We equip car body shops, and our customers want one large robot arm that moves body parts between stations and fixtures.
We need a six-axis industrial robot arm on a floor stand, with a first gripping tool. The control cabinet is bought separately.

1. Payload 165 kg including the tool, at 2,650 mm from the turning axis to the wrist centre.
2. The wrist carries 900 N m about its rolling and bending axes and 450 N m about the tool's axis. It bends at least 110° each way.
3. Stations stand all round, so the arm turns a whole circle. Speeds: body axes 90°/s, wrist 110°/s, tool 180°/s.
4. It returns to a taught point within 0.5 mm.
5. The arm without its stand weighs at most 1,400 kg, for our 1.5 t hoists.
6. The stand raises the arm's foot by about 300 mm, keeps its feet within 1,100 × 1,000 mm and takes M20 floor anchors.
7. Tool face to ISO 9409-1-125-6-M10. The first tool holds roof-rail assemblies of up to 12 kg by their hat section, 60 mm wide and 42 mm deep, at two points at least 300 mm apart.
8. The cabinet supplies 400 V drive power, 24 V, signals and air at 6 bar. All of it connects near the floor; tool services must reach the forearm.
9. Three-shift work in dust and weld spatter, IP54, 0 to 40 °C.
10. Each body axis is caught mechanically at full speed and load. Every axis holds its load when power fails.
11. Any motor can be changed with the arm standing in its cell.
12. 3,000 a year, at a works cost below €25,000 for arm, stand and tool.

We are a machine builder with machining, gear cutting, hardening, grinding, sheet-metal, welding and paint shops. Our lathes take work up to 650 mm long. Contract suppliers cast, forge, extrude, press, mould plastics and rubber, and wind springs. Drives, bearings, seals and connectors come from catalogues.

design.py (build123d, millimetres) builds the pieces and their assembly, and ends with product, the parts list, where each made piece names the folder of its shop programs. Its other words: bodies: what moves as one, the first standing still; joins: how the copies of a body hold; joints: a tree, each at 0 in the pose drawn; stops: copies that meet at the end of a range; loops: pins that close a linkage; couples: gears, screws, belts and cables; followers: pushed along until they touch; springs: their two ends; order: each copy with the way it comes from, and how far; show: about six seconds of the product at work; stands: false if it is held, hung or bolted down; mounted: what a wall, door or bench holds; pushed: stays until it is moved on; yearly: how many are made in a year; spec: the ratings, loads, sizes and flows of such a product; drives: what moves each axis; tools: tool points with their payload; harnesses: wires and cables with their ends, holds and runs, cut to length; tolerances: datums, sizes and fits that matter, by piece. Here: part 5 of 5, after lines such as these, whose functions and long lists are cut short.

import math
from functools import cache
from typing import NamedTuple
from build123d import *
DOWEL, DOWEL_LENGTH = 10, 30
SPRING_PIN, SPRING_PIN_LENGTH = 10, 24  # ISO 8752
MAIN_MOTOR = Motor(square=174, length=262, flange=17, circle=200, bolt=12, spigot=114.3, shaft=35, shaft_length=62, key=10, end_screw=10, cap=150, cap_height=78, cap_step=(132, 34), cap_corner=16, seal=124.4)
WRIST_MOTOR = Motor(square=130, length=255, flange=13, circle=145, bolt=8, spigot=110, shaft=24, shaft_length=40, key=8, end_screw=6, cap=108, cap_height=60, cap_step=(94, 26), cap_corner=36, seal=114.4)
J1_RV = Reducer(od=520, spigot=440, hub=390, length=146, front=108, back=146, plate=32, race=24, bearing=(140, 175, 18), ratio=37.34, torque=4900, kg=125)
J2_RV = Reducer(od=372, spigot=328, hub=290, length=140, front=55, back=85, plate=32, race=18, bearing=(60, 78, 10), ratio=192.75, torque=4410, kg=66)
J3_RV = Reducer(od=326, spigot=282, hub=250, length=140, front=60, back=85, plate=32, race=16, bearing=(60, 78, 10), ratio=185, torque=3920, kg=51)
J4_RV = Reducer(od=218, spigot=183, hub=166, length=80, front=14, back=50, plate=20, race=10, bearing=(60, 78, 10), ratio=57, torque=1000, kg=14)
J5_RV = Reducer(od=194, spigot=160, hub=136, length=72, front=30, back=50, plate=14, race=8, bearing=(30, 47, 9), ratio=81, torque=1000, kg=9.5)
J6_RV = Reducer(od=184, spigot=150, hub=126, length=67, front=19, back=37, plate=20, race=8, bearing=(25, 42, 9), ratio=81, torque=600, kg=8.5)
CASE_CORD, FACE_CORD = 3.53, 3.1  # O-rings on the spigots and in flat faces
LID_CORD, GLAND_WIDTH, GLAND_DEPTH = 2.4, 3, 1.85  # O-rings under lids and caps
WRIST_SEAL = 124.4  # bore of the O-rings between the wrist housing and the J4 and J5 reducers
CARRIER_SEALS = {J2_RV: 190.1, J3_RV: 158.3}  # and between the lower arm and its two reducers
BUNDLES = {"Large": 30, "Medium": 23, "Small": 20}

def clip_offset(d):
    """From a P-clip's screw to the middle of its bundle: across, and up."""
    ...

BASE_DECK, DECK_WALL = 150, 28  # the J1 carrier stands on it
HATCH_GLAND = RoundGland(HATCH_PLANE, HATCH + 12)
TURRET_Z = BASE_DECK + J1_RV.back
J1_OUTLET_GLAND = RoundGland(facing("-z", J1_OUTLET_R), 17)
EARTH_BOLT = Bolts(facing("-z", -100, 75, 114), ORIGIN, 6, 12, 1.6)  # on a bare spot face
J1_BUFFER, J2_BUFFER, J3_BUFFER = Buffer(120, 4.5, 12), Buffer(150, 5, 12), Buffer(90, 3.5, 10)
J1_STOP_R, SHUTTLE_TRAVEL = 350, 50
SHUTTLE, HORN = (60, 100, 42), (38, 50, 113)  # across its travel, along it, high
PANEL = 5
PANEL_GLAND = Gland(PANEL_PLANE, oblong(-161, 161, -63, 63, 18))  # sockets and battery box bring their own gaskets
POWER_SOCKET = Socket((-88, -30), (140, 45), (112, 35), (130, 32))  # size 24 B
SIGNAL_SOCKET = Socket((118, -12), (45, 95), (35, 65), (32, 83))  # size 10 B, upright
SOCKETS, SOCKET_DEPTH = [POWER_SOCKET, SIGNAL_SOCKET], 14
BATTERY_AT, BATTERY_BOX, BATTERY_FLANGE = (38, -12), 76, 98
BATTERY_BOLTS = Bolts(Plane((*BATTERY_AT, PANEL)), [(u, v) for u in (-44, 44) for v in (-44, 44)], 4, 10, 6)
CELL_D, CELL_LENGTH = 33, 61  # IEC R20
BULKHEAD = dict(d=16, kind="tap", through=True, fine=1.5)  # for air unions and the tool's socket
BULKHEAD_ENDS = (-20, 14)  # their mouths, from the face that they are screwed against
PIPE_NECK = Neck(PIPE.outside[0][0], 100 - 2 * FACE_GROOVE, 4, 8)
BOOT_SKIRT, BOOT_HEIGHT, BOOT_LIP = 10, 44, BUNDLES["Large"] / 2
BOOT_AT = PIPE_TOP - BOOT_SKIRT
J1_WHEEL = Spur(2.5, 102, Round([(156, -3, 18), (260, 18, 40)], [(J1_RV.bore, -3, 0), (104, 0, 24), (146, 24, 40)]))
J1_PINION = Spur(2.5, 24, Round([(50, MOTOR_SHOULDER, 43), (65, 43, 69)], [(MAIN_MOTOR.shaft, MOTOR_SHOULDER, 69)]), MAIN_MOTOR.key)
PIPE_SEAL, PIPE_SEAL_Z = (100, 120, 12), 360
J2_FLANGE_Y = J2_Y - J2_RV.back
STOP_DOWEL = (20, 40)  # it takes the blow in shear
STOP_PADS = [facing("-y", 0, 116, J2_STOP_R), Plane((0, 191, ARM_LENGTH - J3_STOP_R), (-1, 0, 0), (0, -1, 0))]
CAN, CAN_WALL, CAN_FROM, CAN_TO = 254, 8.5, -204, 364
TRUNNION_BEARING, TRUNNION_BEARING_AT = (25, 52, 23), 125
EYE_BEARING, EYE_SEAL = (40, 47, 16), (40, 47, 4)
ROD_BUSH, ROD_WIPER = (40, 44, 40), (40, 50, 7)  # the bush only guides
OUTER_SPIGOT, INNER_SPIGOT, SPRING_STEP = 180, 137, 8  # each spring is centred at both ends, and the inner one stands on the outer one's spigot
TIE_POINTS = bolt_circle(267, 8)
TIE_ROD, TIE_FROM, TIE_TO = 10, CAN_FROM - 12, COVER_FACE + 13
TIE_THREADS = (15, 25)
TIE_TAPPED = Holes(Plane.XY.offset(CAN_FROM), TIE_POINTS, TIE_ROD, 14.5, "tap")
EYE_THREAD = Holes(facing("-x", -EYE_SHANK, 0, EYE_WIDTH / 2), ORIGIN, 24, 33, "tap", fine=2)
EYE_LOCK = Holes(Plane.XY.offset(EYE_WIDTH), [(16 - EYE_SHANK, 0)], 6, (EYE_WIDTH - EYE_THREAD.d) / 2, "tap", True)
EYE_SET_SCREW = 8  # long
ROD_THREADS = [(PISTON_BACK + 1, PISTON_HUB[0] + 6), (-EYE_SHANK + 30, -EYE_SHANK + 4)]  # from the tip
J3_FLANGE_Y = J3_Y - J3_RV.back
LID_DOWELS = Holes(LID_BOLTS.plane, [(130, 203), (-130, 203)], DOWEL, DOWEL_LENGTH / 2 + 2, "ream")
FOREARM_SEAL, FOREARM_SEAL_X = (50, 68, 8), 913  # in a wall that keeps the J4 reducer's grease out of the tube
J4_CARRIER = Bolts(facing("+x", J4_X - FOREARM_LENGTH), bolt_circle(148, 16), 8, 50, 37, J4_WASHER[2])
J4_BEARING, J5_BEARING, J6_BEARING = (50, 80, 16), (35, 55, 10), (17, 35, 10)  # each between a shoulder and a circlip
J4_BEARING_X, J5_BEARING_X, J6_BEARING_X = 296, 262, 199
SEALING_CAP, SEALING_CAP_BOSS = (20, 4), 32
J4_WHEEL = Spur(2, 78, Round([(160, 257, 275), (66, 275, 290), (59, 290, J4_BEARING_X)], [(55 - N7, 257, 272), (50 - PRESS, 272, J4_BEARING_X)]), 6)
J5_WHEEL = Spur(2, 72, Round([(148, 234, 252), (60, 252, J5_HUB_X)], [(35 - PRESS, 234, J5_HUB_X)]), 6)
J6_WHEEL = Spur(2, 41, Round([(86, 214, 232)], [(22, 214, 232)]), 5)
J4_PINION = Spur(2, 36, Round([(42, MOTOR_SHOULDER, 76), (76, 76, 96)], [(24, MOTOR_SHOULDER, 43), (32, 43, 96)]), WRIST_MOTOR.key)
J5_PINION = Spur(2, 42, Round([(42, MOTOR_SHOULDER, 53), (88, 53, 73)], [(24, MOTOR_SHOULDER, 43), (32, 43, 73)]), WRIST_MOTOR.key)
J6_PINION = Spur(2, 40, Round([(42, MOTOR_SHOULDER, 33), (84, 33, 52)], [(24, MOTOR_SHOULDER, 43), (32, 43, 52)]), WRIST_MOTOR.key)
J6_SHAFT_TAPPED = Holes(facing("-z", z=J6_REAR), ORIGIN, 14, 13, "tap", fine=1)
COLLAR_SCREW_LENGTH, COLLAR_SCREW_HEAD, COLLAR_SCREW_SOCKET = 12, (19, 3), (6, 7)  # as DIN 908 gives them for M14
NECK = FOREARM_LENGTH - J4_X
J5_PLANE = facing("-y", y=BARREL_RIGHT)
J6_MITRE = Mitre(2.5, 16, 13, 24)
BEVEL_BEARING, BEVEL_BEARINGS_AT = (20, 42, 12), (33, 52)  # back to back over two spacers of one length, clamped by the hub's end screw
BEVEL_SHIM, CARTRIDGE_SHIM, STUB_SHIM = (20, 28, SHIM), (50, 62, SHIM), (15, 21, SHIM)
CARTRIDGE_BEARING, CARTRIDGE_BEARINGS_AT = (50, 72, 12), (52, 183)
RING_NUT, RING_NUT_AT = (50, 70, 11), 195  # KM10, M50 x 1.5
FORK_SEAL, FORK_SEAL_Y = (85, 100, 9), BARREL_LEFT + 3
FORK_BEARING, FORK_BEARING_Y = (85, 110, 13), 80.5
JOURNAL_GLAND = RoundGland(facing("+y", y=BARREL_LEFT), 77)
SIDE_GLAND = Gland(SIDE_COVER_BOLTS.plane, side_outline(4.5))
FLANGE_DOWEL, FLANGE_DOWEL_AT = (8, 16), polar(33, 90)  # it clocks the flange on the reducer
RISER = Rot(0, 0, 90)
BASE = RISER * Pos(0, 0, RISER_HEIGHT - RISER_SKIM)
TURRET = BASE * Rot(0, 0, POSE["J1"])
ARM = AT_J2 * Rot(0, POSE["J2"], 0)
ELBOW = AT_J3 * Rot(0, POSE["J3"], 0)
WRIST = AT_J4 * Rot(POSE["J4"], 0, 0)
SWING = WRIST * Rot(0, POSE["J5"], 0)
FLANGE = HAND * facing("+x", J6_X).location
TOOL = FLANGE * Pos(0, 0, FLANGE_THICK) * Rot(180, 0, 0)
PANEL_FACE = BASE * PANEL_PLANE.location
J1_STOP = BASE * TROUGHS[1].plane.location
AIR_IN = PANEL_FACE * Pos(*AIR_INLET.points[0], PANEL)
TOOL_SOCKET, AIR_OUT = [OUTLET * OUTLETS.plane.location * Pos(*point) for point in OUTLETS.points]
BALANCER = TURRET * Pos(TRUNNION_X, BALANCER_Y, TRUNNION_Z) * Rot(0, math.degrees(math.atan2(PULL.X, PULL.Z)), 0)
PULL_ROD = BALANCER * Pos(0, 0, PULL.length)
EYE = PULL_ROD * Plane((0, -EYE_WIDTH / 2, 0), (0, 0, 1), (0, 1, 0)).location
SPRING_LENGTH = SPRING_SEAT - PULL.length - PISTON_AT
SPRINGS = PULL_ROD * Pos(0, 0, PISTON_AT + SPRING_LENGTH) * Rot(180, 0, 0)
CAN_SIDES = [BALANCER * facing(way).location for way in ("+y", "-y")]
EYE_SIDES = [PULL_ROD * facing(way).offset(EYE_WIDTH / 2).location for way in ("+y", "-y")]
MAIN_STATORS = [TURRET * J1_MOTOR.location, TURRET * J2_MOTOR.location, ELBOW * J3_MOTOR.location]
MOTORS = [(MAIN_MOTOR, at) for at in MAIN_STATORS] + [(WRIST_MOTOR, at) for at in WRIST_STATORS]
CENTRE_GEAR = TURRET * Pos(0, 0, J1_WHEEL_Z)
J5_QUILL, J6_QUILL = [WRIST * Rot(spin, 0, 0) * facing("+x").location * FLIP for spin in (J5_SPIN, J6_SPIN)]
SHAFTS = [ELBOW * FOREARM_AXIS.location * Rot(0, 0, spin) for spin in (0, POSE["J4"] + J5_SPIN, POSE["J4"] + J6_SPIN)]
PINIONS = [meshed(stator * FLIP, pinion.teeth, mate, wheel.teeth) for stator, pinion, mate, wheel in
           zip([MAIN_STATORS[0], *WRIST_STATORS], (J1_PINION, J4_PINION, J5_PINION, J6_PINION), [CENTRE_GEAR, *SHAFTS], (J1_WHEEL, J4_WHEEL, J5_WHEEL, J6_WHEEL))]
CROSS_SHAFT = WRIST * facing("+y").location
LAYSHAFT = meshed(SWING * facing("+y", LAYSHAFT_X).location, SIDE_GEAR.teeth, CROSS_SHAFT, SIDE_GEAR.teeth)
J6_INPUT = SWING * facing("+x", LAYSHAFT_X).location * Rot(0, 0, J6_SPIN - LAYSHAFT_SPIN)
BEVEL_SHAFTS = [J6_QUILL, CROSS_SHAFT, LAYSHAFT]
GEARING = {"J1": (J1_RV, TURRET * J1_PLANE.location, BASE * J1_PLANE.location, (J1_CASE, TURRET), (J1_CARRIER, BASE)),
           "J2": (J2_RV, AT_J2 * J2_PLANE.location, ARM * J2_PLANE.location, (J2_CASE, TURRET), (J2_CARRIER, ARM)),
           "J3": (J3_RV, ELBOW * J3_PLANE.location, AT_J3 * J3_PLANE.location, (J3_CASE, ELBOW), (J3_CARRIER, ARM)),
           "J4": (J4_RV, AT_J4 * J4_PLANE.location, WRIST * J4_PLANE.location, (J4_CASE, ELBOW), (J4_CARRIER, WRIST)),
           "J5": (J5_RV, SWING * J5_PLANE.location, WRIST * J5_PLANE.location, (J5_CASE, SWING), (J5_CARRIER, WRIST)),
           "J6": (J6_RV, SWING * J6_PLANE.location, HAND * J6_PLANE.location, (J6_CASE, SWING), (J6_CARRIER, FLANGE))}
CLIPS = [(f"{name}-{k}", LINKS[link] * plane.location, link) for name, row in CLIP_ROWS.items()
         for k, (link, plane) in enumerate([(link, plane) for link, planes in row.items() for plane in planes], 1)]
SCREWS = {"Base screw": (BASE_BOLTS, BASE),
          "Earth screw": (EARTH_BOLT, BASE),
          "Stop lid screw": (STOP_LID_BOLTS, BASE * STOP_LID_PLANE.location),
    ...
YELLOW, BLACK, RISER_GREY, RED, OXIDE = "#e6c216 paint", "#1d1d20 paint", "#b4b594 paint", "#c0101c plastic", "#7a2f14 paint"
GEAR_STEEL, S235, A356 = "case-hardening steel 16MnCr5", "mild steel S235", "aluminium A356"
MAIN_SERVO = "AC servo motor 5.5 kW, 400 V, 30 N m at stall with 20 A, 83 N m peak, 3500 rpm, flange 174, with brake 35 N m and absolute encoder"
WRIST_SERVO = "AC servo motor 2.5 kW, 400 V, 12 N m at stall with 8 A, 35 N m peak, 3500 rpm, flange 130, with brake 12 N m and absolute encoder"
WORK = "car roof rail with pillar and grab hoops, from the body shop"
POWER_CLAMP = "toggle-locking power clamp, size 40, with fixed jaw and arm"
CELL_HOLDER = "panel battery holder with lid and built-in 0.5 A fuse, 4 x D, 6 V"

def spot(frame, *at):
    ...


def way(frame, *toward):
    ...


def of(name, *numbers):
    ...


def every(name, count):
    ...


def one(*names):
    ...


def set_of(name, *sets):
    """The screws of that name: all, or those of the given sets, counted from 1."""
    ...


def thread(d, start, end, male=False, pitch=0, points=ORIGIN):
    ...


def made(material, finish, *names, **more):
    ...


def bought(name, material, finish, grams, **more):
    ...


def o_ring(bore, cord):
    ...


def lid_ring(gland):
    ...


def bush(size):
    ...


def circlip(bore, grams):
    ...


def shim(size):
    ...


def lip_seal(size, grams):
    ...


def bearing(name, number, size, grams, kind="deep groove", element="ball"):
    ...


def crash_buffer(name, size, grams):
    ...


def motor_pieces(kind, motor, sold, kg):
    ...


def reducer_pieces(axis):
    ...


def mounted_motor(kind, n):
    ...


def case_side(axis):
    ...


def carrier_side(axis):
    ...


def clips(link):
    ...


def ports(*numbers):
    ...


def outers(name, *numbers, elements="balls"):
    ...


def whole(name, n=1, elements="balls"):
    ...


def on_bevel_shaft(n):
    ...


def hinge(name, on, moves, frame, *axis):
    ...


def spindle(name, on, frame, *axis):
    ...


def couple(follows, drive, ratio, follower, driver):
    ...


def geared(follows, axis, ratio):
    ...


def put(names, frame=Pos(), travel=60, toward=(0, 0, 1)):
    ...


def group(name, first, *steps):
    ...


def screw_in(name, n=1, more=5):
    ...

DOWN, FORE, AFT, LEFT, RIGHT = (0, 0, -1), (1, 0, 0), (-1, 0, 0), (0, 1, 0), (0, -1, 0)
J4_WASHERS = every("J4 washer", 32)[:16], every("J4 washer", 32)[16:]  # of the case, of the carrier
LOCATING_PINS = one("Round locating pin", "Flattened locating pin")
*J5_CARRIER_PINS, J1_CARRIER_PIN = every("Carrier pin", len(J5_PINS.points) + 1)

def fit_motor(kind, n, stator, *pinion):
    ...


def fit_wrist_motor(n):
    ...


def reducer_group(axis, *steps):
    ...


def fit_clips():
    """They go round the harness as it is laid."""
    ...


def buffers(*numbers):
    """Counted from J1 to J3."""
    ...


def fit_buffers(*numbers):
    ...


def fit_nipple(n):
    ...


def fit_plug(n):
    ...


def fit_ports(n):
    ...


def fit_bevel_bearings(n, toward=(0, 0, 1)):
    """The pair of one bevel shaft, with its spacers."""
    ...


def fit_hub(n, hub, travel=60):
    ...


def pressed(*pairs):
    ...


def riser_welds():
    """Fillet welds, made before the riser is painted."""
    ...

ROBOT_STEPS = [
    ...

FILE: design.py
    group("turret", "Turret-1", put("Pipe seal-1", travel=80, toward=DOWN), fit_nipple(1), fit_plug(2), *fit_buffers(3, 4),
          put("@J1 reducer", travel=120, toward=DOWN), screw_in("J1 case screw"), put("Clip bar-1", TURRET, 30, RIGHT), screw_in("Clip bar screw")),
    fit_plug(1), put(J1_CARRIER_PIN, travel=120), put("J1 outlet O-ring-1", travel=120), put("@turret", travel=150), screw_in("J1 carrier screw"),
    reducer_group("J2", put("J2 carrier O-ring-1", ARM, 20, LEFT)), put("@J2 reducer", TURRET, 150, LEFT), screw_in("J2 case screw"),
    group("lower arm", "Lower arm-1", fit_nipple(2), fit_nipple(3),
          *[step for n, pad in enumerate(STOP_PADS, 1) for step in (put(f"Stop dowel-{n}", ARM * pad.location), put(f"Stop block-{n}", ARM * pad.location), screw_in("Stop screw", n, 15))]),
    put("@lower arm", ARM, 150, LEFT), screw_in("J2 carrier screw"),
    *fit_motor("Main", 1, MAIN_STATORS[0], put("J1 pinion-1", PINIONS[0], 80), put("J1 pinion washer-1", PINIONS[0]), screw_in("J1 pinion screw")),
    *fit_motor("Main", 2, MAIN_STATORS[1]),
    group("piston rod", "Balancer rod-1", put("Spring piston-1", BALANCER, 70, DOWN), put("Piston nut-1", BALANCER, 40, DOWN), {"put": ["Piston guide strip-1"], "in_place": "wound"},
          put("Inner spring-1", BALANCER, 620), put("Outer spring-1", BALANCER, 620)),
    group("front cover", "Balancer front cover-1", put("Rod bush-1", BALANCER, 50, DOWN), put("Rod wiper-1", BALANCER, 20)),
    group("eye", "Rod eye-1", *[put(f"Rod eye {part}-{n}", side, 30) for part in ("bearing", "seal") for n, side in enumerate(EYE_SIDES, 1)]),

    group("balancer", "Balancer can-1", *[put(f"Can boss-{n}", side, 30) for n, side in enumerate(CAN_SIDES, 1)],
          *[put(whole("Trunnion bearing", n, "rollers"), side, 40) for n, side in enumerate(CAN_SIDES, 1)],
          put("Balancer rear cover-1", BALANCER, 30, DOWN), put(every("Tie rod", 8), BALANCER, 30), put("@piston rod", BALANCER, 520),
          put("@front cover", BALANCER, 300), put(every("Tie rod nut", 8), BALANCER, 30), put("@eye", BALANCER, 50), put("Rod eye set screw-1", EYE, 20)),
    put("@balancer", TURRET, 350, (-0.6, 0, 0.8)),
    put("Trunnion-1", TURRET, 120, LEFT), screw_in("Trunnion screw"), put("Trunnion-2", TURRET, 120, RIGHT), screw_in("Trunnion screw", 2),
    put("Rod pin-1", ARM, 110, LEFT), screw_in("Rod pin screw"), put("Grease nipple-8", ARM, 20, LEFT), put("Jack hole plug-1", BALANCER, 20, DOWN),
    reducer_group("J3", put("J3 carrier O-ring-1", ARM, 20, LEFT)),
    group("elbow", "Elbow housing-1", put("@J3 reducer", ELBOW, 100, LEFT), screw_in("J3 case screw"), fit_plug(3), put(whole("J6 shaft bearing"), ELBOW, 100, FORE),
          put("J6 shaft circlip-1", ELBOW, 100, FORE), *fit_buffers(5, 6)),
    put("@elbow", ARM, 150, RIGHT), screw_in("J3 carrier screw"), *fit_motor("Main", 3, MAIN_STATORS[2]),
    *[group(f"J{n} tube", f"J{n} shaft-1", put(f"J{n} shaft end-1", ELBOW, 30, FORE)) for n in (4, 5)],
    group("J6 drive", "J6 shaft-1", put("J6 shaft end-1", ELBOW, 30, FORE), put("Shaft key-1", SHAFTS[2], 20, FORE), put("J6 wheel-1", ELBOW, 50, AFT)),
    group("forearm", "Forearm-1", put(whole("J4 shaft bearing"), ELBOW, 50, AFT), put("J4 shaft circlip-1", ELBOW, 30, AFT), put("Gear case O-ring-1", ELBOW, 20, AFT),
          put("@J4 tube", ELBOW, 720, FORE), put("Forearm seal-1", ELBOW, 80, FORE),
          {"put": ["Tube key-1"], "path": [way(SHAFTS[0], 4, 0, 0), way(SHAFTS[0], 0, 0, -40)]}, put("J4 wheel-1", ELBOW, 50, AFT),
          put(whole("J5 shaft bearing"), ELBOW, 30, AFT), put("J5 shaft circlip-1", ELBOW, 30, AFT), put("@J5 tube", ELBOW, 770, FORE),
          put("J5 wheel spacer-1", ELBOW, 50, AFT), put("Tube key-2", SHAFTS[1], 80, FORE), put("J5 wheel-1", ELBOW, 50, AFT), put("@J6 drive", ELBOW, 980, AFT)),
    put(every("Forearm dowel", 2), ELBOW, 30, FORE), put("@forearm", ELBOW, 120, FORE), put(every("Forearm washer", 10), ELBOW, 30, FORE), screw_in("Forearm screw"), *fit_ports(4),
    put("J6 shaft screw-1", ELBOW, 40, AFT), put("Sealing cap-1", ELBOW, 20, AFT), *fit_wrist_motor(3), *fit_wrist_motor(2), *fit_wrist_motor(1),
    reducer_group("J4"), put("@J4 reducer", ELBOW, 270, FORE), put(J4_WASHERS[0], ELBOW, 30, FORE), screw_in("J4 case screw"), put("Wrist O-ring-1", ELBOW, 180, FORE),
    *[group(f"bevel shaft {n}", f"J6 bevel shaft-{n}", put(f"Bevel shim-{n}", shaft), put(f"Shaft key-{n + 1}", shaft, 20, FORE)) for n, shaft in enumerate(BEVEL_SHAFTS, 1)],
    group("quills", "J5 bevel shaft-1", *fit_bevel_bearings(1, DOWN), put("Circlip-1", J6_QUILL, 90, DOWN), put("@bevel shaft 1", WRIST, 80, FORE),
          *fit_hub(1, "J6 coupling-1", 160), put("Cartridge shim-1", J5_QUILL, 170)),
    group("cartridge", "Bearing cartridge-1", put(whole("Cartridge bearing", 1), WRIST, 30, FORE), put(whole("Cartridge bearing", 2), WRIST, 30, AFT),
          put("@quills", WRIST, 180, FORE), put("Bearing nut-1", WRIST, 30, AFT)),
    reducer_group("J5", put("J5 reducer O-ring-2", WRIST, 40, RIGHT), *[put(name, WRIST, 40, LEFT) for name in ("Wrist O-ring-2", "Bevel shim-4", "J5 bevel gear-1", "End washer-4")],
                  screw_in("J5 bevel screw")),
    reducer_group("J6", *[put(name, SWING, 40, AFT) for name in one("J6 input shim", "J6 bevel gear", "J6 bevel washer")], screw_in("J6 bevel screw"), put("Flange dowel-1", FLANGE, 20)),
    group("swing body", "Swing body-1", *fit_bevel_bearings(3), put("Circlip-2", LAYSHAFT, 90),
          {"put": ["@bevel shaft 3"], "path": [way(SWING, 0, -60, 0), way(SWING, 90, 0, 0)]}, put("Side seal-1", LAYSHAFT)),
    group("journal", "Fork journal-1", put(whole("Fork bearing"), CROSS_SHAFT, 40, DOWN)),
    group("wrist", "Wrist housing-1", *fit_bevel_bearings(2), put("Journal O-ring-1", CROSS_SHAFT), put("@swing body", SWING, 220, FORE),
          put("@journal", CROSS_SHAFT), screw_in("Journal screw", more=30), put("@bevel shaft 2", WRIST, 200, RIGHT),
          *fit_hub(2, "Side gear-1"), *fit_hub(3, "Side gear-2"), put("Side cover O-ring-1", LAYSHAFT), put("Side cover-1", LAYSHAFT), screw_in("Side cover screw"),
          put("@cartridge", WRIST, 270, AFT), screw_in("Cartridge screw", more=70), put(J5_CARRIER_PINS, WRIST, 50, RIGHT),
          put("@J5 reducer", WRIST, 100, RIGHT), screw_in("J5 carrier screw"), screw_in("J5 case screw", more=15), put("J5 cover-1", WRIST, 60, RIGHT), screw_in("J5 cover screw"),
          put("@J6 reducer", SWING, 70, FORE), screw_in("J6 case screw"), put("Tool flange-1", FLANGE), screw_in("J6 carrier screw", more=15), *fit_ports(6), *fit_ports(7)),
    put("@wrist", ELBOW, 200, FORE),
    *[{"put": [name], "path": [way(WRIST, 94, 0, 0), way(WRIST, 0, 2 * y, 2 * z)]}
      for names in (J4_WASHERS[1], set_of("J4 carrier screw")) for name, (y, z) in zip(names, J4_CARRIER.points)],
    *fit_ports(5),
    group("outlets", "Outlet bracket-1", put(["Air union-2", "Tool socket-1"], AIR_OUT, 30)), put("@outlets", ELBOW, 40, RIGHT), screw_in("Outlet screw"),
    put("Pipe boot-1", travel=20), *fit_clips(), put("Earth washer-1", travel=20, toward=DOWN), screw_in("Earth screw"),
    group("panel", "Connector panel-1", put("Air union-1", PANEL_FACE),
          put(one("Power socket", "Signal socket"), PANEL_FACE), screw_in("Socket screw"), put("Battery box-1", PANEL_FACE, 80), screw_in("Battery box screw")),
    put("Panel O-ring-1", PANEL_FACE, 20), put("@panel", PANEL_FACE, 80), screw_in("Panel screw"),
    put("Bottom cover O-ring-1", travel=30, toward=DOWN), put("Bottom cover-1", travel=30, toward=DOWN), screw_in("Bottom cover screw"),
    put("Cable guard-1", ARM, 60, LEFT), screw_in("Guard screw"),
    put(every("Backup cell", 4), PANEL_FACE, 80), put("Battery lid-1", PANEL_FACE), screw_in("Battery lid screw"),
]
# The robot is built and wired on a stand that leaves its base open from below, and is then lifted onto the riser.
ORDER = [
    *[step for step in ROBOT_STEPS if "group" in step],
    group("robot", "Base-1", *[step for step in ROBOT_STEPS if "put" in step]),
    group("riser", "Riser plate-1", put(every("Riser post", 4), toward=DOWN), put(of("Riser rail", 5, 6, 7, 8), travel=300, toward=DOWN),
          put(every("Riser rail", 4), travel=80, toward=DOWN), put(every("Riser foot", 4), toward=DOWN),
          put(every("Riser gusset", 4), RISER, 100, FORE), put(of("Riser gusset", 5, 6, 7, 8), RISER, 100, AFT), put(LOCATING_PINS)),
    {"put": ["@riser"]},
    put("@robot"),
    *[{"put": names[k::2], "path": [[0, 0, 60], way(BASE, 0, side * 250, 0)]} for names in (every("Base washer", 8), set_of("Base screw")) for k, side in enumerate((-1, 1))],
    put("Tool dowel-1", FLANGE, 30),
    group("gripper", "Tool plate-1", put("Tool pilot-1", TOOL, 30), *[put([f"Power clamp body-{n}", f"Power clamp arm-{n}"], TOOL, 80) for n in (1, 2)], screw_in("Clamp screw")),
    put("@gripper", FLANGE), screw_in("Tool screw"),
    group("work", "Roof rail-1", put("Pillar-1", FLANGE), put("Grab frame-1", FLANGE)), put("@work", FLANGE),
]


def held(size, n):
    name = f"{size} cable clip-{n}"
    place = next(place for clip, place, _ in CLIPS if clip == name)
    return {"by": name, "at": spot(place, 0, *clip_offset(BUNDLES[size])), "along": way(place, *FORE)}


def sleeved(*via, cover="grey sleeve"):
    return {"via": list(via), "cover": cover}


def branch(*via):
    return sleeved(*via, cover="sleeve")


def fitting(name, place, by):
    """The inner mouth of an air union or of the tool's socket."""
    return {"on": name, "by": by, "at": spot(place, 0, 0, BULKHEAD_ENDS[0]), "out": way(place, *DOWN), "row": way(place, *FORE)}


def behind_panel(name, at, depth, by, row=FORE, **more):
    return {"on": name, "by": by, "at": spot(PANEL_FACE, *at, PANEL - depth), "out": way(PANEL_FACE, *DOWN), "row": way(PANEL_FACE, *row), **more}


def motor_plugs(axis, *exits):
    """The power and the coder plug; an angled one points toward its exit."""
    motor, stator = MOTORS[axis - 1]
    on, out = f"Main motor stator-{axis}" if motor is MAIN_MOTOR else f"Wrist motor stator-{axis - 3}", way(stator, *LEFT)
    return {f"J{axis} {lead}": {"on": on, "by": plug, "at": spot(stator, *mouth), "out": out, "keyed": "length of the branch and axis label",
                                **({"exit": toward, "row": list(Vector(out).cross(Vector(toward)))} if toward else {"row": way(stator)})}
            for lead, plug, mouth, toward in zip(("power", "coder"), ("M23 6", "M12 8"), motor.sockets, exits)}


def motor_wires(axis):
    """Single cores from the power socket, and the pair from the cells to the coder's pins of the signal socket."""
    section, amps = ("4 mm2 silicone", 20) if MOTORS[axis - 1][0] is MAIN_MOTOR else ("1.5 mm2 flex PTFE", 8)
    cores = [("U", section, "brown", amps), ("V", section, "black", amps), ("W", section, "grey", amps), ("PE", section, "green-yellow", 0),
             ("BRAKE+", "0.5 mm2 flex PTFE", "red", 0.4), ("BRAKE-", "0.5 mm2 flex PTFE", "blue", 0.4)]
    contacts = [*range(4 * axis - 3, 4 * axis + 1), 23 + 2 * axis, 24 + 2 * axis]
    return [[f"J{axis}_{net}", f"power.{contacts[pin]}", f"J{axis} power.{pin + 1}", f"{size} 600 V {colour}", load] for pin, (net, size, colour, load) in enumerate(cores)] + \
           [[f"J{axis}_{net}", f"cells.{2 * axis - 1 + k}", f"signal.{7 * axis - 2 + k}", f"AWG24 {colour}", load] for k, (net, colour, load) in enumerate(CODER_CORES[4:])]


def signal_cable(name, to, cores, first, d):
    """Twisted pairs, whose screen has the contact after theirs in the signal socket."""
    return {"kind": f"{math.ceil(len(cores) / 2)}x2x0.25 screened twisted-pair robot cable, for torsion of 720 degrees a metre", "d": d, "from": "signal", "to": to,
            "cores": [[f"{name}_{net}", str(first + pin), str(pin), colour, load] for pin, (net, colour, load) in enumerate([*cores, ("SCREEN", "clear", 0)], 1)]}


# Rails, all but one from the controller's cabinet; its stop circuit opens the drives' contactors and drops the brakes.
# Through the power socket:
#   400 V three-phase from one servo amplifier an axis, 1.5 N m an ampere and 306 V of back-EMF at J2's 3,373 rpm:
#     20 A at stall (55 A for seconds) to each of J1 to J3 on 4 mm2 and 40 A contacts, 8 A (23 A) to each of J4 to J6 on 1.5 mm2 and 16 A contacts
#   90 V DC from the brake outputs: 0.4 A to each brake
#   earth: a core to each motor, and so to turret and elbow, and a wire of its own to the base
# Through the signal socket:
#   5 V from the amplifier: 0.2 A to each pulse coder, whose serial pair returns in the same screened cable
#   6 V from the four cells in the base, behind their holder's fuse: keeps the pulse coders' turn counts
#   24 V, 1 A and five signals from the controller's outputs and inputs: to the tool's socket on the elbow, beside the outlet for air at 6 bar
# The harness is clamped untwisted with J1 at zero. Of the 720 mm that are free across J1, 500 lie along it; these alone would twist by 360 degrees a metre.
# Hence single cores and thin torsion cables, loose in their sleeve.
CODER_CORES = [("5V", "red", 0.2), ("0V", "black", 0.2), ("DATA+", "green", 0.02), ("DATA-", "yellow", 0.02), ("BAT+", "pink", 0.01), ("BAT-", "grey", 0.01)]
TOOL_CORES = [("24V", "brown", 1), ("0V", "blue", 1), ("OUT1", "white", 0.2), ("OUT2", "green", 0.2), ("IN1", "yellow", 0.01), ("IN2", "grey", 0.01), ("IN3", "pink", 0.01)]
HARNESS = {
    "name": "Robot harness",
    "after": f"Clip screw-{len(CLIPS)}",
    "ends": {"power": behind_panel("Power socket-1", POWER_SOCKET.at, SOCKET_DEPTH, "heavy-duty 37", amps=40, keyed="size of the housing"),
             "signal": behind_panel("Signal socket-1", SIGNAL_SOCKET.at, SOCKET_DEPTH, "heavy-duty 51", LEFT, amps=10, keyed="size of the housing"),
             "cells": behind_panel("Battery box-1", BATTERY_AT, CELL_LENGTH, "lead", pitch=2),
             "earth": {"on": "Earth screw-1", "by": "ring M6", "at": spot(BASE * EARTH_BOLT.plane.location), "out": way(BASE, -1, 0.2, 0), "row": list(DOWN)},
             "air in": fitting("Air union-1", AIR_IN, "fitting"), "air out": fitting("Air union-2", AIR_OUT, "fitting"), "tool": fitting("Tool socket-1", TOOL_SOCKET, "M12 8"),
             **motor_plugs(1, way(TURRET, 0, -1, -0.6), way(TURRET, 0, -1, -0.6)), **motor_plugs(2, None, None),
             **motor_plugs(3, way(ELBOW, 0, -0.7, 1), way(ELBOW, 0, -0.7, 1)), **motor_plugs(4, way(ELBOW, 1, -0.8, 0), way(ELBOW, 1, -1.5, 0)),
             **motor_plugs(5, way(ELBOW, 1, 0.5, 0), way(ELBOW, 1, 1.2, 0)), **motor_plugs(6, way(ELBOW, *FORE), way(ELBOW, 1, 0, 1))},
    "holds": {"base": held("Large", 1), "axis": held("Large", 2), "cheek": held("Large", 3), "window": held("Small", 1),
              "hub": held("Medium", 1), "turret left": held("Medium", 2), "turret right": held("Small", 2),
              "arm foot": held("Medium", 3), "arm head": held("Medium", 4), "elbow left": held("Medium", 5), "elbow top": held("Medium", 6), "elbow right": held("Small", 3)},
    "wires": [["PE", "power.37", "earth.1", "4 mm2 green-yellow"], *[wire for axis in range(1, 7) for wire in motor_wires(axis)]],
    "cables": [*[signal_cable(f"J{axis}", f"J{axis} coder", CODER_CORES, 7 * axis - 7, 4.8) for axis in range(1, 7)], signal_cable("TOOL", "tool", TOOL_CORES, 42, 5.3),
               {"kind": "PU hose 8x6", "d": 8, "from": "air in", "to": "air out"}],
    # The runs from the panel let it be held 70 mm off the base.
    "runs": [branch("power", 290, spot(BASE, -235, 130, 55), "base"), branch("signal", 305, spot(BASE, -235, -145, 60), "base"), ["air in", 350, spot(BASE, -250, 40, 95), "base"],
             ["cells", 150, "signal"], ["power", 310, spot(BASE, -165, 105, 72), "earth"],
             sleeved("base", 722, spot(BASE, -39, 0, 79), spot(BASE, 0, 0, 175), spot(BASE, 0, 0, BASE_DECK + BOOT_AT + BOOT_HEIGHT), "axis"),
             sleeved("axis", 330, spot(TURRET, -78, -14, 758), "cheek"),
             branch("cheek", 230, spot(TURRET, -124, -16, 478), "window"), branch("window", 260, spot(TURRET, 85, -85, 430), "turret right"),
             branch("turret right", 310, spot(TURRET, 190, -265, 470), "J1 power"), ["turret right", 365, spot(TURRET, 185, -280, 490), "J1 coder"],
             branch("turret right", 235, "J2 power"), ["turret right", 265, "J2 coder"],
             sleeved("cheek", 400, spot(TURRET, -115, 50, 440), "hub"),
             sleeved("hub", 170, "turret left"),
             sleeved("turret left", 845, spot(TURRET, 450, 335, 560), "arm foot"),
             sleeved("arm foot", 271, "arm head"),
             sleeved("arm head", 1070, spot(ARM, 80, 470, 960), spot(ELBOW, 200, 420, 90), "elbow left"),
             sleeved("elbow left", 125, "elbow top"), branch("elbow top", 320, spot(ELBOW, 238, -144, 394), "elbow right"),
             *[run for hold, axis, power, coder in (("elbow top", 4, 300, 360), ("elbow top", 5, 295, 350), ("elbow right", 3, 335, 340), ("elbow right", 6, 295, 340))
               for run in (branch(hold, power, f"J{axis} power"), [hold, coder, f"J{axis} coder"])],
             ["elbow right", 130, "tool"], ["elbow right", 170, "air out"]],
}

WRIST_STEP, HAND_STEP = J5_WHEEL.teeth / J5_PINION.teeth, J6_WHEEL.teeth / J6_PINION.teeth
BULKHEAD_THREAD = thread(BULKHEAD["d"], 0, BULKHEAD_ENDS[0], True, BULKHEAD["fine"])

product = {
    "name": "Six-axis industrial robot arm, 165 kg payload, on a riser",
    "yearly": 3000,
    "pieces": {
        **made(S235, RISER_GREY, "Riser plate", "Riser foot", "Riser post", "Riser rail", "Riser gusset"),
        **made("cast iron", BLACK, "Base"),
        **made("ductile iron", YELLOW, "Turret", "Lower arm"),
        **made(A356, YELLOW, "Elbow housing", "Forearm", "Wrist housing", "Swing body"),
        **made("aluminium A380", YELLOW, "J5 cover"),
        **made("aluminium 5052-H32", YELLOW, "Side cover"),
        **made(S235, BLACK, "Connector panel", "Bottom cover"),
        **made("rubber NBR", "black rubber", "Pipe boot"),
        **made(S235, YELLOW, "Outlet bracket", "Clip bar"),
        **made("structural steel S355", BLACK, "J1 stop lid"),
        **made("steel DC01", YELLOW, "Cable guard"),
        **made("structural steel S355", YELLOW, "Balancer can", "Can boss", "Balancer front cover", "Stop block"),
        **made("structural steel S355", YELLOW, "Balancer rear cover", threads=thread(TIE_ROD, CAN_FROM, CAN_FROM - TIE_TAPPED.depth, points=TIE_POINTS)),
        **made("structural steel S355", "blackened steel", "Cable pipe", "Spring piston"),
        **made("steel C45", "blackened steel", "Bearing cartridge", "Fork journal", "Tool flange", "Tool pilot"),
        **made("steel C45", "bright steel", "Inner spacer", "Outer spacer", "J5 wheel spacer"),
        **made("steel C45", "blackened steel", "Tie rod",
               threads=thread(TIE_ROD, TIE_FROM, TIE_FROM + TIE_THREADS[0], True) + thread(TIE_ROD, TIE_TO, TIE_TO - TIE_THREADS[1], True)),
        **made("steel C45", "zinc steel", "Rod eye", threads=[{"male": False, "d": EYE_THREAD.d, "pitch": EYE_THREAD.pitch,
                                                               "from": list(EYE_THREAD.plane.origin), "to": list(EYE_THREAD.plane.offset(-EYE_THREAD.depth).origin)}]),
        **made("steel C45", "chrome", "Balancer rod", threads=[row for tip, end in ROD_THREADS for row in thread(EYE_THREAD.d, tip, end, True, EYE_THREAD.pitch)]),
        **made("alloy steel 42CrMo4", "blackened steel", "Trunnion", "J6 coupling", "J1 stop shuttle"),
        **made(GEAR_STEEL, "blackened steel", "Rod pin"),
        **made("alloy steel 42CrMo4", "ground steel", "J4 shaft", "J5 shaft", "J6 shaft", "J4 shaft end", "J5 shaft end", "J6 shaft end"),
        **made("spring steel", "black paint", "Outer spring", "Inner spring"),
        **made(GEAR_STEEL, "steel", "J1 centre gear", "J1 pinion", "J4 pinion", "J5 pinion", "J6 pinion", "J4 wheel", "J5 wheel", "J6 wheel",
               "Side gear", "J5 bevel shaft", "J5 bevel gear", "J6 bevel shaft", "J6 bevel gear"),
        **made("PBT-GF30", RED, "Main encoder cap", "Wrist encoder cap"),
        **made(S235, BLACK, "Tool plate"),
        "Roof rail": bought(WORK, "steel", "#f7b820 paint", 4200, prop=True),
        "Pillar": bought(WORK, "steel", "#f7b820 paint", 3100, prop=True),
        "Grab frame": bought(WORK, "steel", OXIDE, 2800, prop=True),
        "Power clamp body": bought(POWER_CLAMP, "aluminium", "#59626b paint", 1700),
        "Power clamp arm": bought(POWER_CLAMP, "steel", "zinc steel", 600),
        **{name: {"bought": f"ISO2338 {DOWEL}x{DOWEL_LENGTH}"} for name in ("Forearm dowel", "Tool dowel")},
        "Flange dowel": bought("diamond locating pin {} m6 x {}, hardened".format(*FLANGE_DOWEL), "steel", "ground steel", 5.2),
        "Stop dowel": bought("dowel pin ISO 8734 {} m6 x {}, hardened".format(*STOP_DOWEL), "steel", "ground steel", 98),
        "Carrier pin": bought(f"slotted spring pin ISO 8752 {SPRING_PIN} x {SPRING_PIN_LENGTH}, heavy duty, 70.16 kN", "spring steel", "oiled spring steel", 8.8),
        "Round locating pin": bought("locating pin DIN 6321 B 20 x 15, shank 12, hardened", "steel", "ground steel", 51),
        "Flattened locating pin": bought("locating pin DIN 6321 C 20 x 15, shank 12, hardened", "steel", "ground steel", 40),
        **motor_pieces("Main", MAIN_MOTOR, MAIN_SERVO, 36),
        **motor_pieces("Wrist", WRIST_MOTOR, WRIST_SERVO, 17),
        **{name: piece for axis in GEARING for name, piece in reducer_pieces(axis).items()},
        **bearing("J4 shaft bearing", "6010-2RS C3", J4_BEARING, 260),
        **bearing("J5 shaft bearing", "6907-2RS C3", J5_BEARING, 75),
        **bearing("J6 shaft bearing", "6003 C3", J6_BEARING, 39),
        **bearing("Cartridge bearing", 6910, CARTRIDGE_BEARING, 132),
        **bearing("Fork bearing", 6817, FORK_BEARING, 270),
        **bearing("Bevel bearing", "7004 AC, matched for light preload", BEVEL_BEARING, 68, "angular contact"),
        **{name: {"bought": f"ISO4762 M{bolts.m}x{bolts.length:g}", "finish": "zinc steel" if name == "Trunnion screw" else "blackened steel"} for name, (bolts, *_) in SCREWS.items()},
        "Base washer": {"bought": "ISO7089 M20"},
        "Forearm washer": {"bought": "ISO7089 M10"},
        "J4 washer": bought("small washer ISO 7092 M8, 300 HV", "steel", "zinc steel", 1.5),
        "Earth washer": bought("serrated lock washer DIN 6798 A M6", "spring steel", "zinc steel", 0.4),
        "Rod eye set screw": {"bought": f"ISO4026 M{EYE_LOCK.d}x{EYE_SET_SCREW}"},
        "J1 pinion washer": bought("shaft end washer 10.5 x 45 x 3", "steel", "blackened steel", 35),
        "End washer": bought("shaft end washer 6.4 x 30 x 2.5", "steel", "blackened steel", 13),
        "J6 bevel washer": bought("shaft end washer 5.3 x 19 x 2", "steel", "blackened steel", 4),
        "Bevel shim": shim(BEVEL_SHIM),
        "Cartridge shim": shim(CARTRIDGE_SHIM),
        "J6 input shim": shim(STUB_SHIM),
        "Tie rod nut": {"bought": "ISO4032 M10"},
        "Piston nut": bought("all-metal lock nut M24x2, class 10", "steel", "zinc steel", 110, threads=thread(24, 0, 19, pitch=2)),
        "Bearing nut": bought("self-locking bearing nut KM10, M50x1.5", "steel", "blackened steel", 140, threads=thread(RING_NUT[0], 0, RING_NUT[2], pitch=1.5)),
        "Tube key": bought("low parallel key DIN 6885-3 A 6 x 4 x 18, steel C45", "steel C45", "bright steel", 3.2),
        "Shaft key": bought("parallel key DIN6885 A 5 x 5 x 16, steel C45", "steel C45", "bright steel", 2.9),
        "Circlip": circlip(BEVEL_BEARING[1], 5.4),
        "J4 shaft circlip": circlip(J4_BEARING[1], 22),
        "J5 shaft circlip": circlip(J5_BEARING[1], 8.3),
        "J6 shaft circlip": circlip(J6_BEARING[1], 3.5),
        "J6 shaft screw": bought("collar screw plug M14x1, in the form of DIN 908, steel, hexagon socket 6", "steel", "zinc steel", 19,
                                 threads=thread(J6_SHAFT_TAPPED.d, -COLLAR_SCREW_LENGTH, 0, True, J6_SHAFT_TAPPED.pitch)),
        **bearing("Trunnion bearing", "BS2-2205-2RS, sealed and greased", TRUNNION_BEARING, 230, "spherical", "roller"),
        "Rod eye bearing": bought("drawn cup needle bearing HK4016, {} x {} x {}".format(*EYE_BEARING), "bearing steel", "bright steel", 39),
        "Rod eye seal": lip_seal(EYE_SEAL, 4.8),
        "Rod wiper": bought("rod wiper seal {} x {} x {}, with steel case, to press in".format(*ROD_WIPER), "rubber NBR", "black rubber", 12),
        "Rod bush": bush(ROD_BUSH),
        "Piston guide strip": bought("piston guide strip 9.7 x 1.5, PTFE with bronze, off the roll", "PTFE", "brown plastic", 34, flexible=True),
        "Forearm seal": lip_seal(FOREARM_SEAL, 28),
        "Sealing cap": bought("gearbox end cover seal VK {} x {}, NBR on a steel cup, to press in".format(*SEALING_CAP), "rubber NBR", "black rubber", 3),
        "Pipe seal": lip_seal(PIPE_SEAL, 90),
        "Side seal": lip_seal(FORK_SEAL, 36),
        "Journal O-ring": o_ring(*JOURNAL_GLAND.ring),
        "Pipe O-ring": o_ring(PIPE_NECK.d, FACE_CORD),
        "J1 outlet O-ring": o_ring(*J1_OUTLET_GLAND.ring),
        **{f"{axis} carrier O-ring": o_ring(CARRIER_SEALS[GEARING[axis][0]], CASE_CORD) for axis in ("J2", "J3")},
        "Bottom cover O-ring": o_ring(*HATCH_GLAND.ring),
        "Panel O-ring": lid_ring(PANEL_GLAND),
        "Gear case O-ring": o_ring(290, LID_CORD),
        "Wrist O-ring": o_ring(WRIST_SEAL, FACE_CORD),
        "Side cover O-ring": lid_ring(SIDE_GLAND),
        **crash_buffer("Stop buffer", J1_BUFFER, 295),
        **crash_buffer("J2 stop buffer", J2_BUFFER, 315),
        **crash_buffer("J3 stop buffer", J3_BUFFER, 240),
        "Grease nipple": bought("cone-head lubricating nipple M10x1, 16 long", "zinc steel", "zinc steel", 6.1, threads=thread(10, -5.5, 0, True, 1)),
        **{name: bought("taper screw plug DIN906 M10x1, steel, hexagon socket 5", "steel", "zinc steel", 3.5, threads=thread(10, -8, 0, True, 1)) for name in ("Grease plug", "Jack hole plug")},
        "Air union": bought("bulkhead push-in union for 8 mm tube, M16x1.5, 10 bar", "brass", "nickel", 32, threads=BULKHEAD_THREAD),
        "Tool socket": bought("bulkhead feed-through M12 A, 8 pins, 30 V, 2 A, M16x1.5", "brass", "nickel", 30, threads=BULKHEAD_THREAD),
        **{f"{size} cable clip": bought(f"cushioned harness clip for {d} mm, steel band 15, M6", "steel", "zinc steel", 0.75 * d) for size, d in BUNDLES.items()},
        "Power socket": bought("heavy-duty connector, bulkhead housing 24 B, modules of 12 x 40 A and 24 x 16 A, earth, 500 V", "aluminium", "grey paint", 420),
        "Signal socket": bought("heavy-duty connector, bulkhead housing 10 B, three modules of 17 x 10 A, 160 V", "aluminium", "grey paint", 260),
        "Battery box": bought(CELL_HOLDER, "ABS", "black plastic", 140, threads=thread(4, BATTERY_BOLTS.grip, -5)),
        "Battery lid": bought(CELL_HOLDER, "ABS", "black plastic", 25),
        "Backup cell": bought("alkaline cell LR20 (D), 1.5 V", "steel", "#b87333 paint", 140),
    },
    "bodies": {
        "base": one("Riser plate", "Base"),
        "J1 stop": ["J1 stop shuttle-1", *buffers(1, 2)],
        "turret": [*one("Turret", "Pipe seal", "Clip bar"), *case_side("J1"), *case_side("J2"), *mounted_motor("Main", 1), *mounted_motor("Main", 2),
                   *every("Main motor bearing", 4), *every("Trunnion", 2), *every("Trunnion bearing inner", 2),
                   *set_of("Trunnion screw"), "Grease nipple-1", "Grease plug-2", *clips("turret"), *set_of("Clip bar screw"), *buffers(3, 4)],
        "arm": [*one("Lower arm", "Cable guard", "Rod pin"), *carrier_side("J2"), *carrier_side("J3"), *every("Stop block", 2), *every("Stop dowel", 2),
                *set_of("Stop screw"), *set_of("Guard screw"), *set_of("Rod pin screw"), *of("Grease nipple", 2, 3, 8), *one("J2 carrier O-ring", "J3 carrier O-ring"), *clips("arm")],
        "elbow": [*one("Elbow housing", "Forearm", "Forearm seal", "Gear case O-ring", "Outlet bracket", "Tool socket"), "Air union-2", "Grease nipple-5", *set_of("Outlet screw"),
                  *one("J4 shaft circlip", "J6 shaft circlip", "Sealing cap"), *every("Forearm washer", 10), *J4_WASHERS[0], *buffers(5, 6),
                  *case_side("J3"), *case_side("J4"), *mounted_motor("Main", 3), *of("Main motor bearing", 5, 6),
                  *[copy for n in (1, 2, 3) for copy in mounted_motor("Wrist", n)], *every("Wrist motor bearing", 3), *set_of("Forearm screw"),
                  *every("Forearm dowel", 2), *outers("J4 shaft bearing", 1), *outers("J6 shaft bearing", 1), "Grease plug-3", *ports(4), *clips("elbow")],
        "wrist": [*one("Wrist housing", "Bearing cartridge", "Fork journal", "Journal O-ring", "Fork bearing inner"), *set_of("Journal screw"), *J5_CARRIER_PINS,
                  *every("Wrist O-ring", 2), *carrier_side("J4"), *J4_WASHERS[1], *carrier_side("J5"),
                  *set_of("Cartridge screw"), *outers("Cartridge bearing", 1, 2), *outers("Bevel bearing", 3, 4), "Outer spacer-2", "Grease plug-5", "Grease nipple-6"],
        "swing": [*one("Swing body", "Side cover", "Side cover O-ring", "Side seal", "J5 cover"), *outers("Fork bearing", 1), "J5 reducer O-ring-2", *case_side("J5"), *case_side("J6"),
                  *set_of("Side cover screw"), *set_of("J5 cover screw"), *outers("Bevel bearing", 5, 6), "Outer spacer-3", "Circlip-2", "Grease plug-6", *ports(7)],
        "flange": [*one("Tool flange", "Flange dowel", "Tool dowel", "Tool plate", "Tool pilot", "Roof rail", "Pillar", "Grab frame"), *carrier_side("J6"), *set_of("Tool screw"),
                   *every("Power clamp body", 2), *every("Power clamp arm", 2), *set_of("Clamp screw")],
        "balancer": [*one("Balancer can", "Balancer front cover", "Balancer rear cover", "Jack hole plug", "Rod bush", "Rod wiper", "Outer spring", "Inner spring"),
                     *every("Can boss", 2), *outers("Trunnion bearing", 1, 2, elements="rollers"), *every("Tie rod", 8), *every("Tie rod nut", 8)],
        "balancer rod": [*one("Balancer rod", "Spring piston", "Piston guide strip", "Piston nut", "Rod eye", "Rod eye set screw"),
                         *every("Rod eye bearing", 2), *every("Rod eye seal", 2)],
        "J1 centre gear": [*one("J1 centre gear", "J1 reducer input gear"), *set_of("Centre gear screw")],
        "J1 rotor": one("Main motor rotor", "J1 pinion", "J1 pinion washer", "J1 pinion screw"),
        "J2 rotor": ["Main motor rotor-2", "J2 reducer input gear-1"],
        "J3 rotor": ["Main motor rotor-3", "J3 reducer input gear-1"],
        **{f"J{n + 3} rotor": [f"Wrist motor rotor-{n}", f"J{n + 3} pinion-1", f"End washer-{n}", f"Wrist pinion screw-{n}"] for n in (1, 2, 3)},
        "J4 shaft": [*one("J4 shaft", "J4 shaft end", "J4 wheel", "J4 reducer input gear", "J4 shaft bearing inner", "Tube key", "J5 shaft circlip"), *outers("J5 shaft bearing", 1)],
        "J5 shaft": [*one("J5 bevel shaft", "J5 shaft", "J5 shaft end", "J5 wheel", "J5 wheel spacer", "Bearing nut", "Cartridge shim", "J5 shaft bearing inner", "Outer spacer", "Circlip"), "Tube key-2",
                     *every("Cartridge bearing inner", 2), "Bevel bearing outer-1", *outers("Bevel bearing", 2)],
        "J5 input": [*one("J5 reducer input gear", "J5 bevel gear", "J5 bevel screw"), "Bevel shim-4", "End washer-4"],
        "J6 shaft": [*on_bevel_shaft(1), *one("J6 shaft", "J6 shaft end", "J6 wheel", "J6 coupling", "J6 shaft bearing inner", "J6 shaft screw", "Shaft key")],
        "J6 cross shaft": [*on_bevel_shaft(2), "Side gear-1"],
        "J6 layshaft": [*on_bevel_shaft(3), "Side gear-2"],
        "J6 input": one("J6 reducer input gear", "J6 bevel gear", "J6 input shim", "J6 bevel washer", "J6 bevel screw"),
        "J5 rotor with J4": ["Wrist motor bearing-4"],
        "J6 rotor with J4": ["Wrist motor bearing-5"],
        "J6 rotor with J5": ["Wrist motor bearing-6"],
        "J6 shaft with J5": ["Bevel bearing balls-1"],
    },

    "joins": [
        *riser_welds(),
        ["Pipe boot-1", "Cable pipe-1", "snap"],
        *[[f"Can boss-{n}", "Balancer can-1", "weld"] for n in (1, 2)],
        *[[f"J{n} shaft end-1", f"J{n} shaft-1", "weld"] for n in (4, 5, 6)],
        *pressed(*[(f"Trunnion bearing outer-{n}", f"Can boss-{n}") for n in (1, 2)], ("Rod bush-1", "Balancer front cover-1"), ("Rod wiper-1", "Balancer front cover-1"),
                 *[(f"Rod eye {part}-{n}", "Rod eye-1") for part in ("bearing", "seal") for n in (1, 2)], (J1_CARRIER_PIN, "Base-1"),
                 *[(pin, "Riser plate-1") for pin in LOCATING_PINS], *[(dowel, "Lower arm-1") for dowel in every("Stop dowel", 2)],
                 ("Tool pilot-1", "Tool plate-1"), ("Flange dowel-1", "J6 reducer carrier-1"), ("Fork bearing inner-1", "Fork journal-1"), ("Forearm seal-1", "Forearm-1"),
                 ("Tool dowel-1", "Tool flange-1"), ("Pipe seal-1", "Turret-1"), ("Side seal-1", "Swing body-1"), ("Sealing cap-1", "Elbow housing-1"),
                 *[(pin, "Wrist housing-1") for pin in J5_CARRIER_PINS], *[(dowel, "Elbow housing-1") for dowel in every("Forearm dowel", 2)],
                 *[(f"J{n} wheel-1", f"J{n} shaft-1") for n in (4, 5, 6)], *[(f"J{n} shaft bearing inner-1", f"J{n} shaft-1") for n in (4, 5, 6)],
                 ("J4 shaft bearing outer-1", "Forearm-1"), ("J5 shaft bearing outer-1", "J4 wheel-1"), ("J6 shaft bearing outer-1", "Elbow housing-1")),
    ],
    "joints": [
        hinge("J1", "base", "turret", BASE * Pos(0, 0, TURRET_Z)),
        hinge("J2", "turret", "arm", ARM * Pos(0, J2_FLANGE_Y), *LEFT),
        hinge("J3", "arm", "elbow", ELBOW * Pos(0, J3_FLANGE_Y), *LEFT),
        hinge("J4", "elbow", "wrist", WRIST * Pos(-NECK, 0), *FORE),
        hinge("J5", "wrist", "swing", SWING, *LEFT),
        hinge("J6", "swing", "flange", FLANGE),
        {"name": "J1 stop", "type": "slide", "on": "base", "moves": "J1 stop", "at": spot(J1_STOP, 0, 0, SHUTTLE[2] / 2), "axis": way(BASE, *LEFT), "range": [-SHUTTLE_TRAVEL, SHUTTLE_TRAVEL]},
        hinge("balancer swing", "turret", "balancer", BALANCER, *LEFT),
        {"name": "balancer stroke", "type": "slide", "on": "balancer", "moves": "balancer rod", "at": spot(BALANCER, 0, 0, CAN_TO), "axis": way(BALANCER)},
        spindle("J1 centre gear", "turret", CENTRE_GEAR),
        spindle("J1 rotor", "turret", MAIN_STATORS[0]),
        spindle("J2 rotor", "turret", MAIN_STATORS[1], *DOWN),
        spindle("J3 rotor", "elbow", MAIN_STATORS[2], *DOWN),
        spindle("J4 shaft", "elbow", SHAFTS[0] * Pos(0, 0, J4_BEARING_X)),
        spindle("J4 rotor", "elbow", PINIONS[1]),
        spindle("J5 input", "swing", WRIST * J5_PLANE.location, *DOWN),
        spindle("J5 shaft", "wrist", J5_QUILL * Pos(0, 0, CARTRIDGE_BEARINGS_AT[0]), *DOWN),
        spindle("J5 rotor with J4", "elbow", PINIONS[2]),
        spindle("J5 rotor", "J5 rotor with J4", PINIONS[2]),
        spindle("J6 input", "swing", J6_INPUT * Pos(0, 0, J6_MITRE.back)),
        spindle("J6 layshaft", "swing", LAYSHAFT * Pos(0, 0, BEVEL_BEARINGS_AT[1])),
        spindle("J6 cross shaft", "swing", CROSS_SHAFT * Pos(0, 0, BEVEL_BEARINGS_AT[1])),
        spindle("J6 shaft with J5", "wrist", J6_QUILL * Pos(0, 0, BEVEL_BEARINGS_AT[1]), *DOWN),
        spindle("J6 shaft", "J6 shaft with J5", J6_QUILL * Pos(0, 0, BEVEL_BEARINGS_AT[1]), *DOWN),
        spindle("J6 rotor with J4", "elbow", PINIONS[3]),
        spindle("J6 rotor with J5", "J6 rotor with J4", PINIONS[3]),
        spindle("J6 rotor", "J6 rotor with J5", PINIONS[3]),
    ],
    "stops": [{"joint": "J1 stop", "at": side * SHUTTLE_TRAVEL, "between": [f"Stop buffer cap-{n}", "Base-1"]} for n, side in ((1, -1), (2, 1))],
    "followers": [{"joint": "J1 stop", "between": ["J1 stop shuttle-1", "Turret-1"], "pushed": True}],
    "loops": [{"between": ["balancer rod", "arm"], "at": spot(PULL_ROD), "axis": way(ARM, *LEFT)}],
    "springs": [{"copy": name, "from": ["balancer", spot(SPRINGS, 0, 0, step)], "to": ["balancer rod", spot(SPRINGS, 0, 0, SPRING_LENGTH - step)]}
                for name, step in (("Outer spring-1", 0), ("Inner spring-1", SPRING_STEP))],
    "couples": [
        geared("J1 centre gear", "J1", J1_RV.ratio),
        couple("J1 rotor", "J1 centre gear", -J1_WHEEL.teeth / J1_PINION.teeth, "J1 pinion-1", "J1 centre gear-1"),
        geared("J2 rotor", "J2", J2_RV.ratio),
        geared("J3 rotor", "J3", -J3_RV.ratio),
        geared("J4 shaft", "J4", J4_RV.ratio),
        couple("J4 rotor", "J4 shaft", -J4_WHEEL.teeth / J4_PINION.teeth, "J4 pinion-1", "J4 wheel-1"),
        geared("J5 input", "J5", -J5_RV.ratio),
        couple("J5 shaft", "J5 input", 1 / J5_RV.ratio - 1, "J5 bevel shaft-1", "J5 bevel gear-1"),
        couple("J5 rotor with J4", "J4", -WRIST_STEP, "J5 pinion-1", "J5 wheel-1"),
        couple("J5 rotor", "J5 shaft", -WRIST_STEP, "J5 pinion-1", "J5 wheel-1"),
        geared("J6 input", "J6", J6_RV.ratio),
        couple("J6 layshaft", "J6 input", -1, "J6 bevel shaft-3", "J6 bevel gear-1"),
        couple("J6 cross shaft", "J6 layshaft", -1, "Side gear-1", "Side gear-2"),
        couple("J6 shaft with J5", "J5", 1, "J6 bevel shaft-1", "J6 bevel shaft-2"),
        couple("J6 shaft", "J6 cross shaft", 1, "J6 bevel shaft-1", "J6 bevel shaft-2"),
        couple("J6 rotor with J4", "J4", -HAND_STEP, "J6 pinion-1", "J6 wheel-1"),
        couple("J6 rotor with J5", "J6 shaft with J5", -HAND_STEP, "J6 pinion-1", "J6 wheel-1"),
        couple("J6 rotor", "J6 shaft", -HAND_STEP, "J6 pinion-1", "J6 wheel-1"),
    ],
    # Rated is the torque that an axis holds, or its mean over a cycle: the lesser of the reducer's and of stall torque x ratio x 0.8. At full speed half of it lasts.
    # Weight and payload ask 8,800 N m of J2. The balancer leaves 3,980 at most; with the load as far out as the wrist's 921 N m allow,
    # it leaves 4,250 with the forearm forward, and 4,550 with the forearm thrown over backward.
    "drives": [
        {"joint": "J1", "by": ["Main motor stator-1", "Main motor rotor-1"], "rated": 3800, "peak": 10500, "speed": 105, "brake": True},
        {"joint": "J2", "by": ["Main motor stator-2", "Main motor rotor-2"], "rated": 4410, "peak": 11000, "speed": 105, "brake": True},
        {"joint": "J3", "by": ["Main motor stator-3", "Main motor rotor-3"], "rated": 3920, "peak": 9800, "speed": 105, "brake": True},
        {"joint": "J4", "by": ["Wrist motor stator-1", "Wrist motor rotor-1"], "rated": 1000, "peak": 2450, "speed": 130, "brake": True},
        {"joint": "J5", "by": ["Wrist motor stator-2", "Wrist motor rotor-2"], "rated": 1000, "peak": 2450, "speed": 130, "brake": True, "with": "J4"},
        {"joint": "J6", "by": ["Wrist motor stator-3", "Wrist motor rotor-3"], "rated": 600, "peak": 1500, "speed": 210, "brake": True, "with": "J5"},  # with J4 too
    ],
    # The dowel holes that set the forearm on the elbow are reamed in one set-up with each piece's bearing seat.
    "tolerances": {name: {"features": [{"at": spot(LID_DOWELS.plane.location, u, v, side * DOWEL_LENGTH / 4), "size": "H7", "position": 0.035} for u, v in LID_DOWELS.points]}
                   for name, side in (("Elbow housing", -1), ("Forearm", 1))},
    "tools": [{"on": "Tool flange-1", "at": spot(TOOL), "payload_kg": 165}],
    "harnesses": [HARNESS],
    "order": ORDER,
    "show": [
        {"move": {"J2": -35, "J3": 5, "J5": 30}, "seconds": 1},
        {"move": {"J1": 100, "J2": -50, "J3": 10, "J4": 90, "J5": -10, "J6": -90}, "seconds": 1.5},
        {"move": {"J1": 100, "J2": 20, "J3": -42, "J4": 0, "J5": 22, "J6": 60}, "seconds": 1.5},
        {"move": {"J1": 60, "J2": -30, "J3": 0, "J5": 30, "J6": 30}, "seconds": 1},
        {"move": {"J1": 0, "J2": 0, "J3": 0, "J5": 0, "J6": 0}, "seconds": 1.2},
    ],
    "stands": False,
    "mounted": every("Riser foot", 4),  # by M20 anchors that belong to the floor
    "spec": {"grams": 1210000 + 200000 + 35000, "volts": 400, "watts": 2500, "ip": 54,
             "mates": [["Tool flange-1", "PCD 125"]]},
}
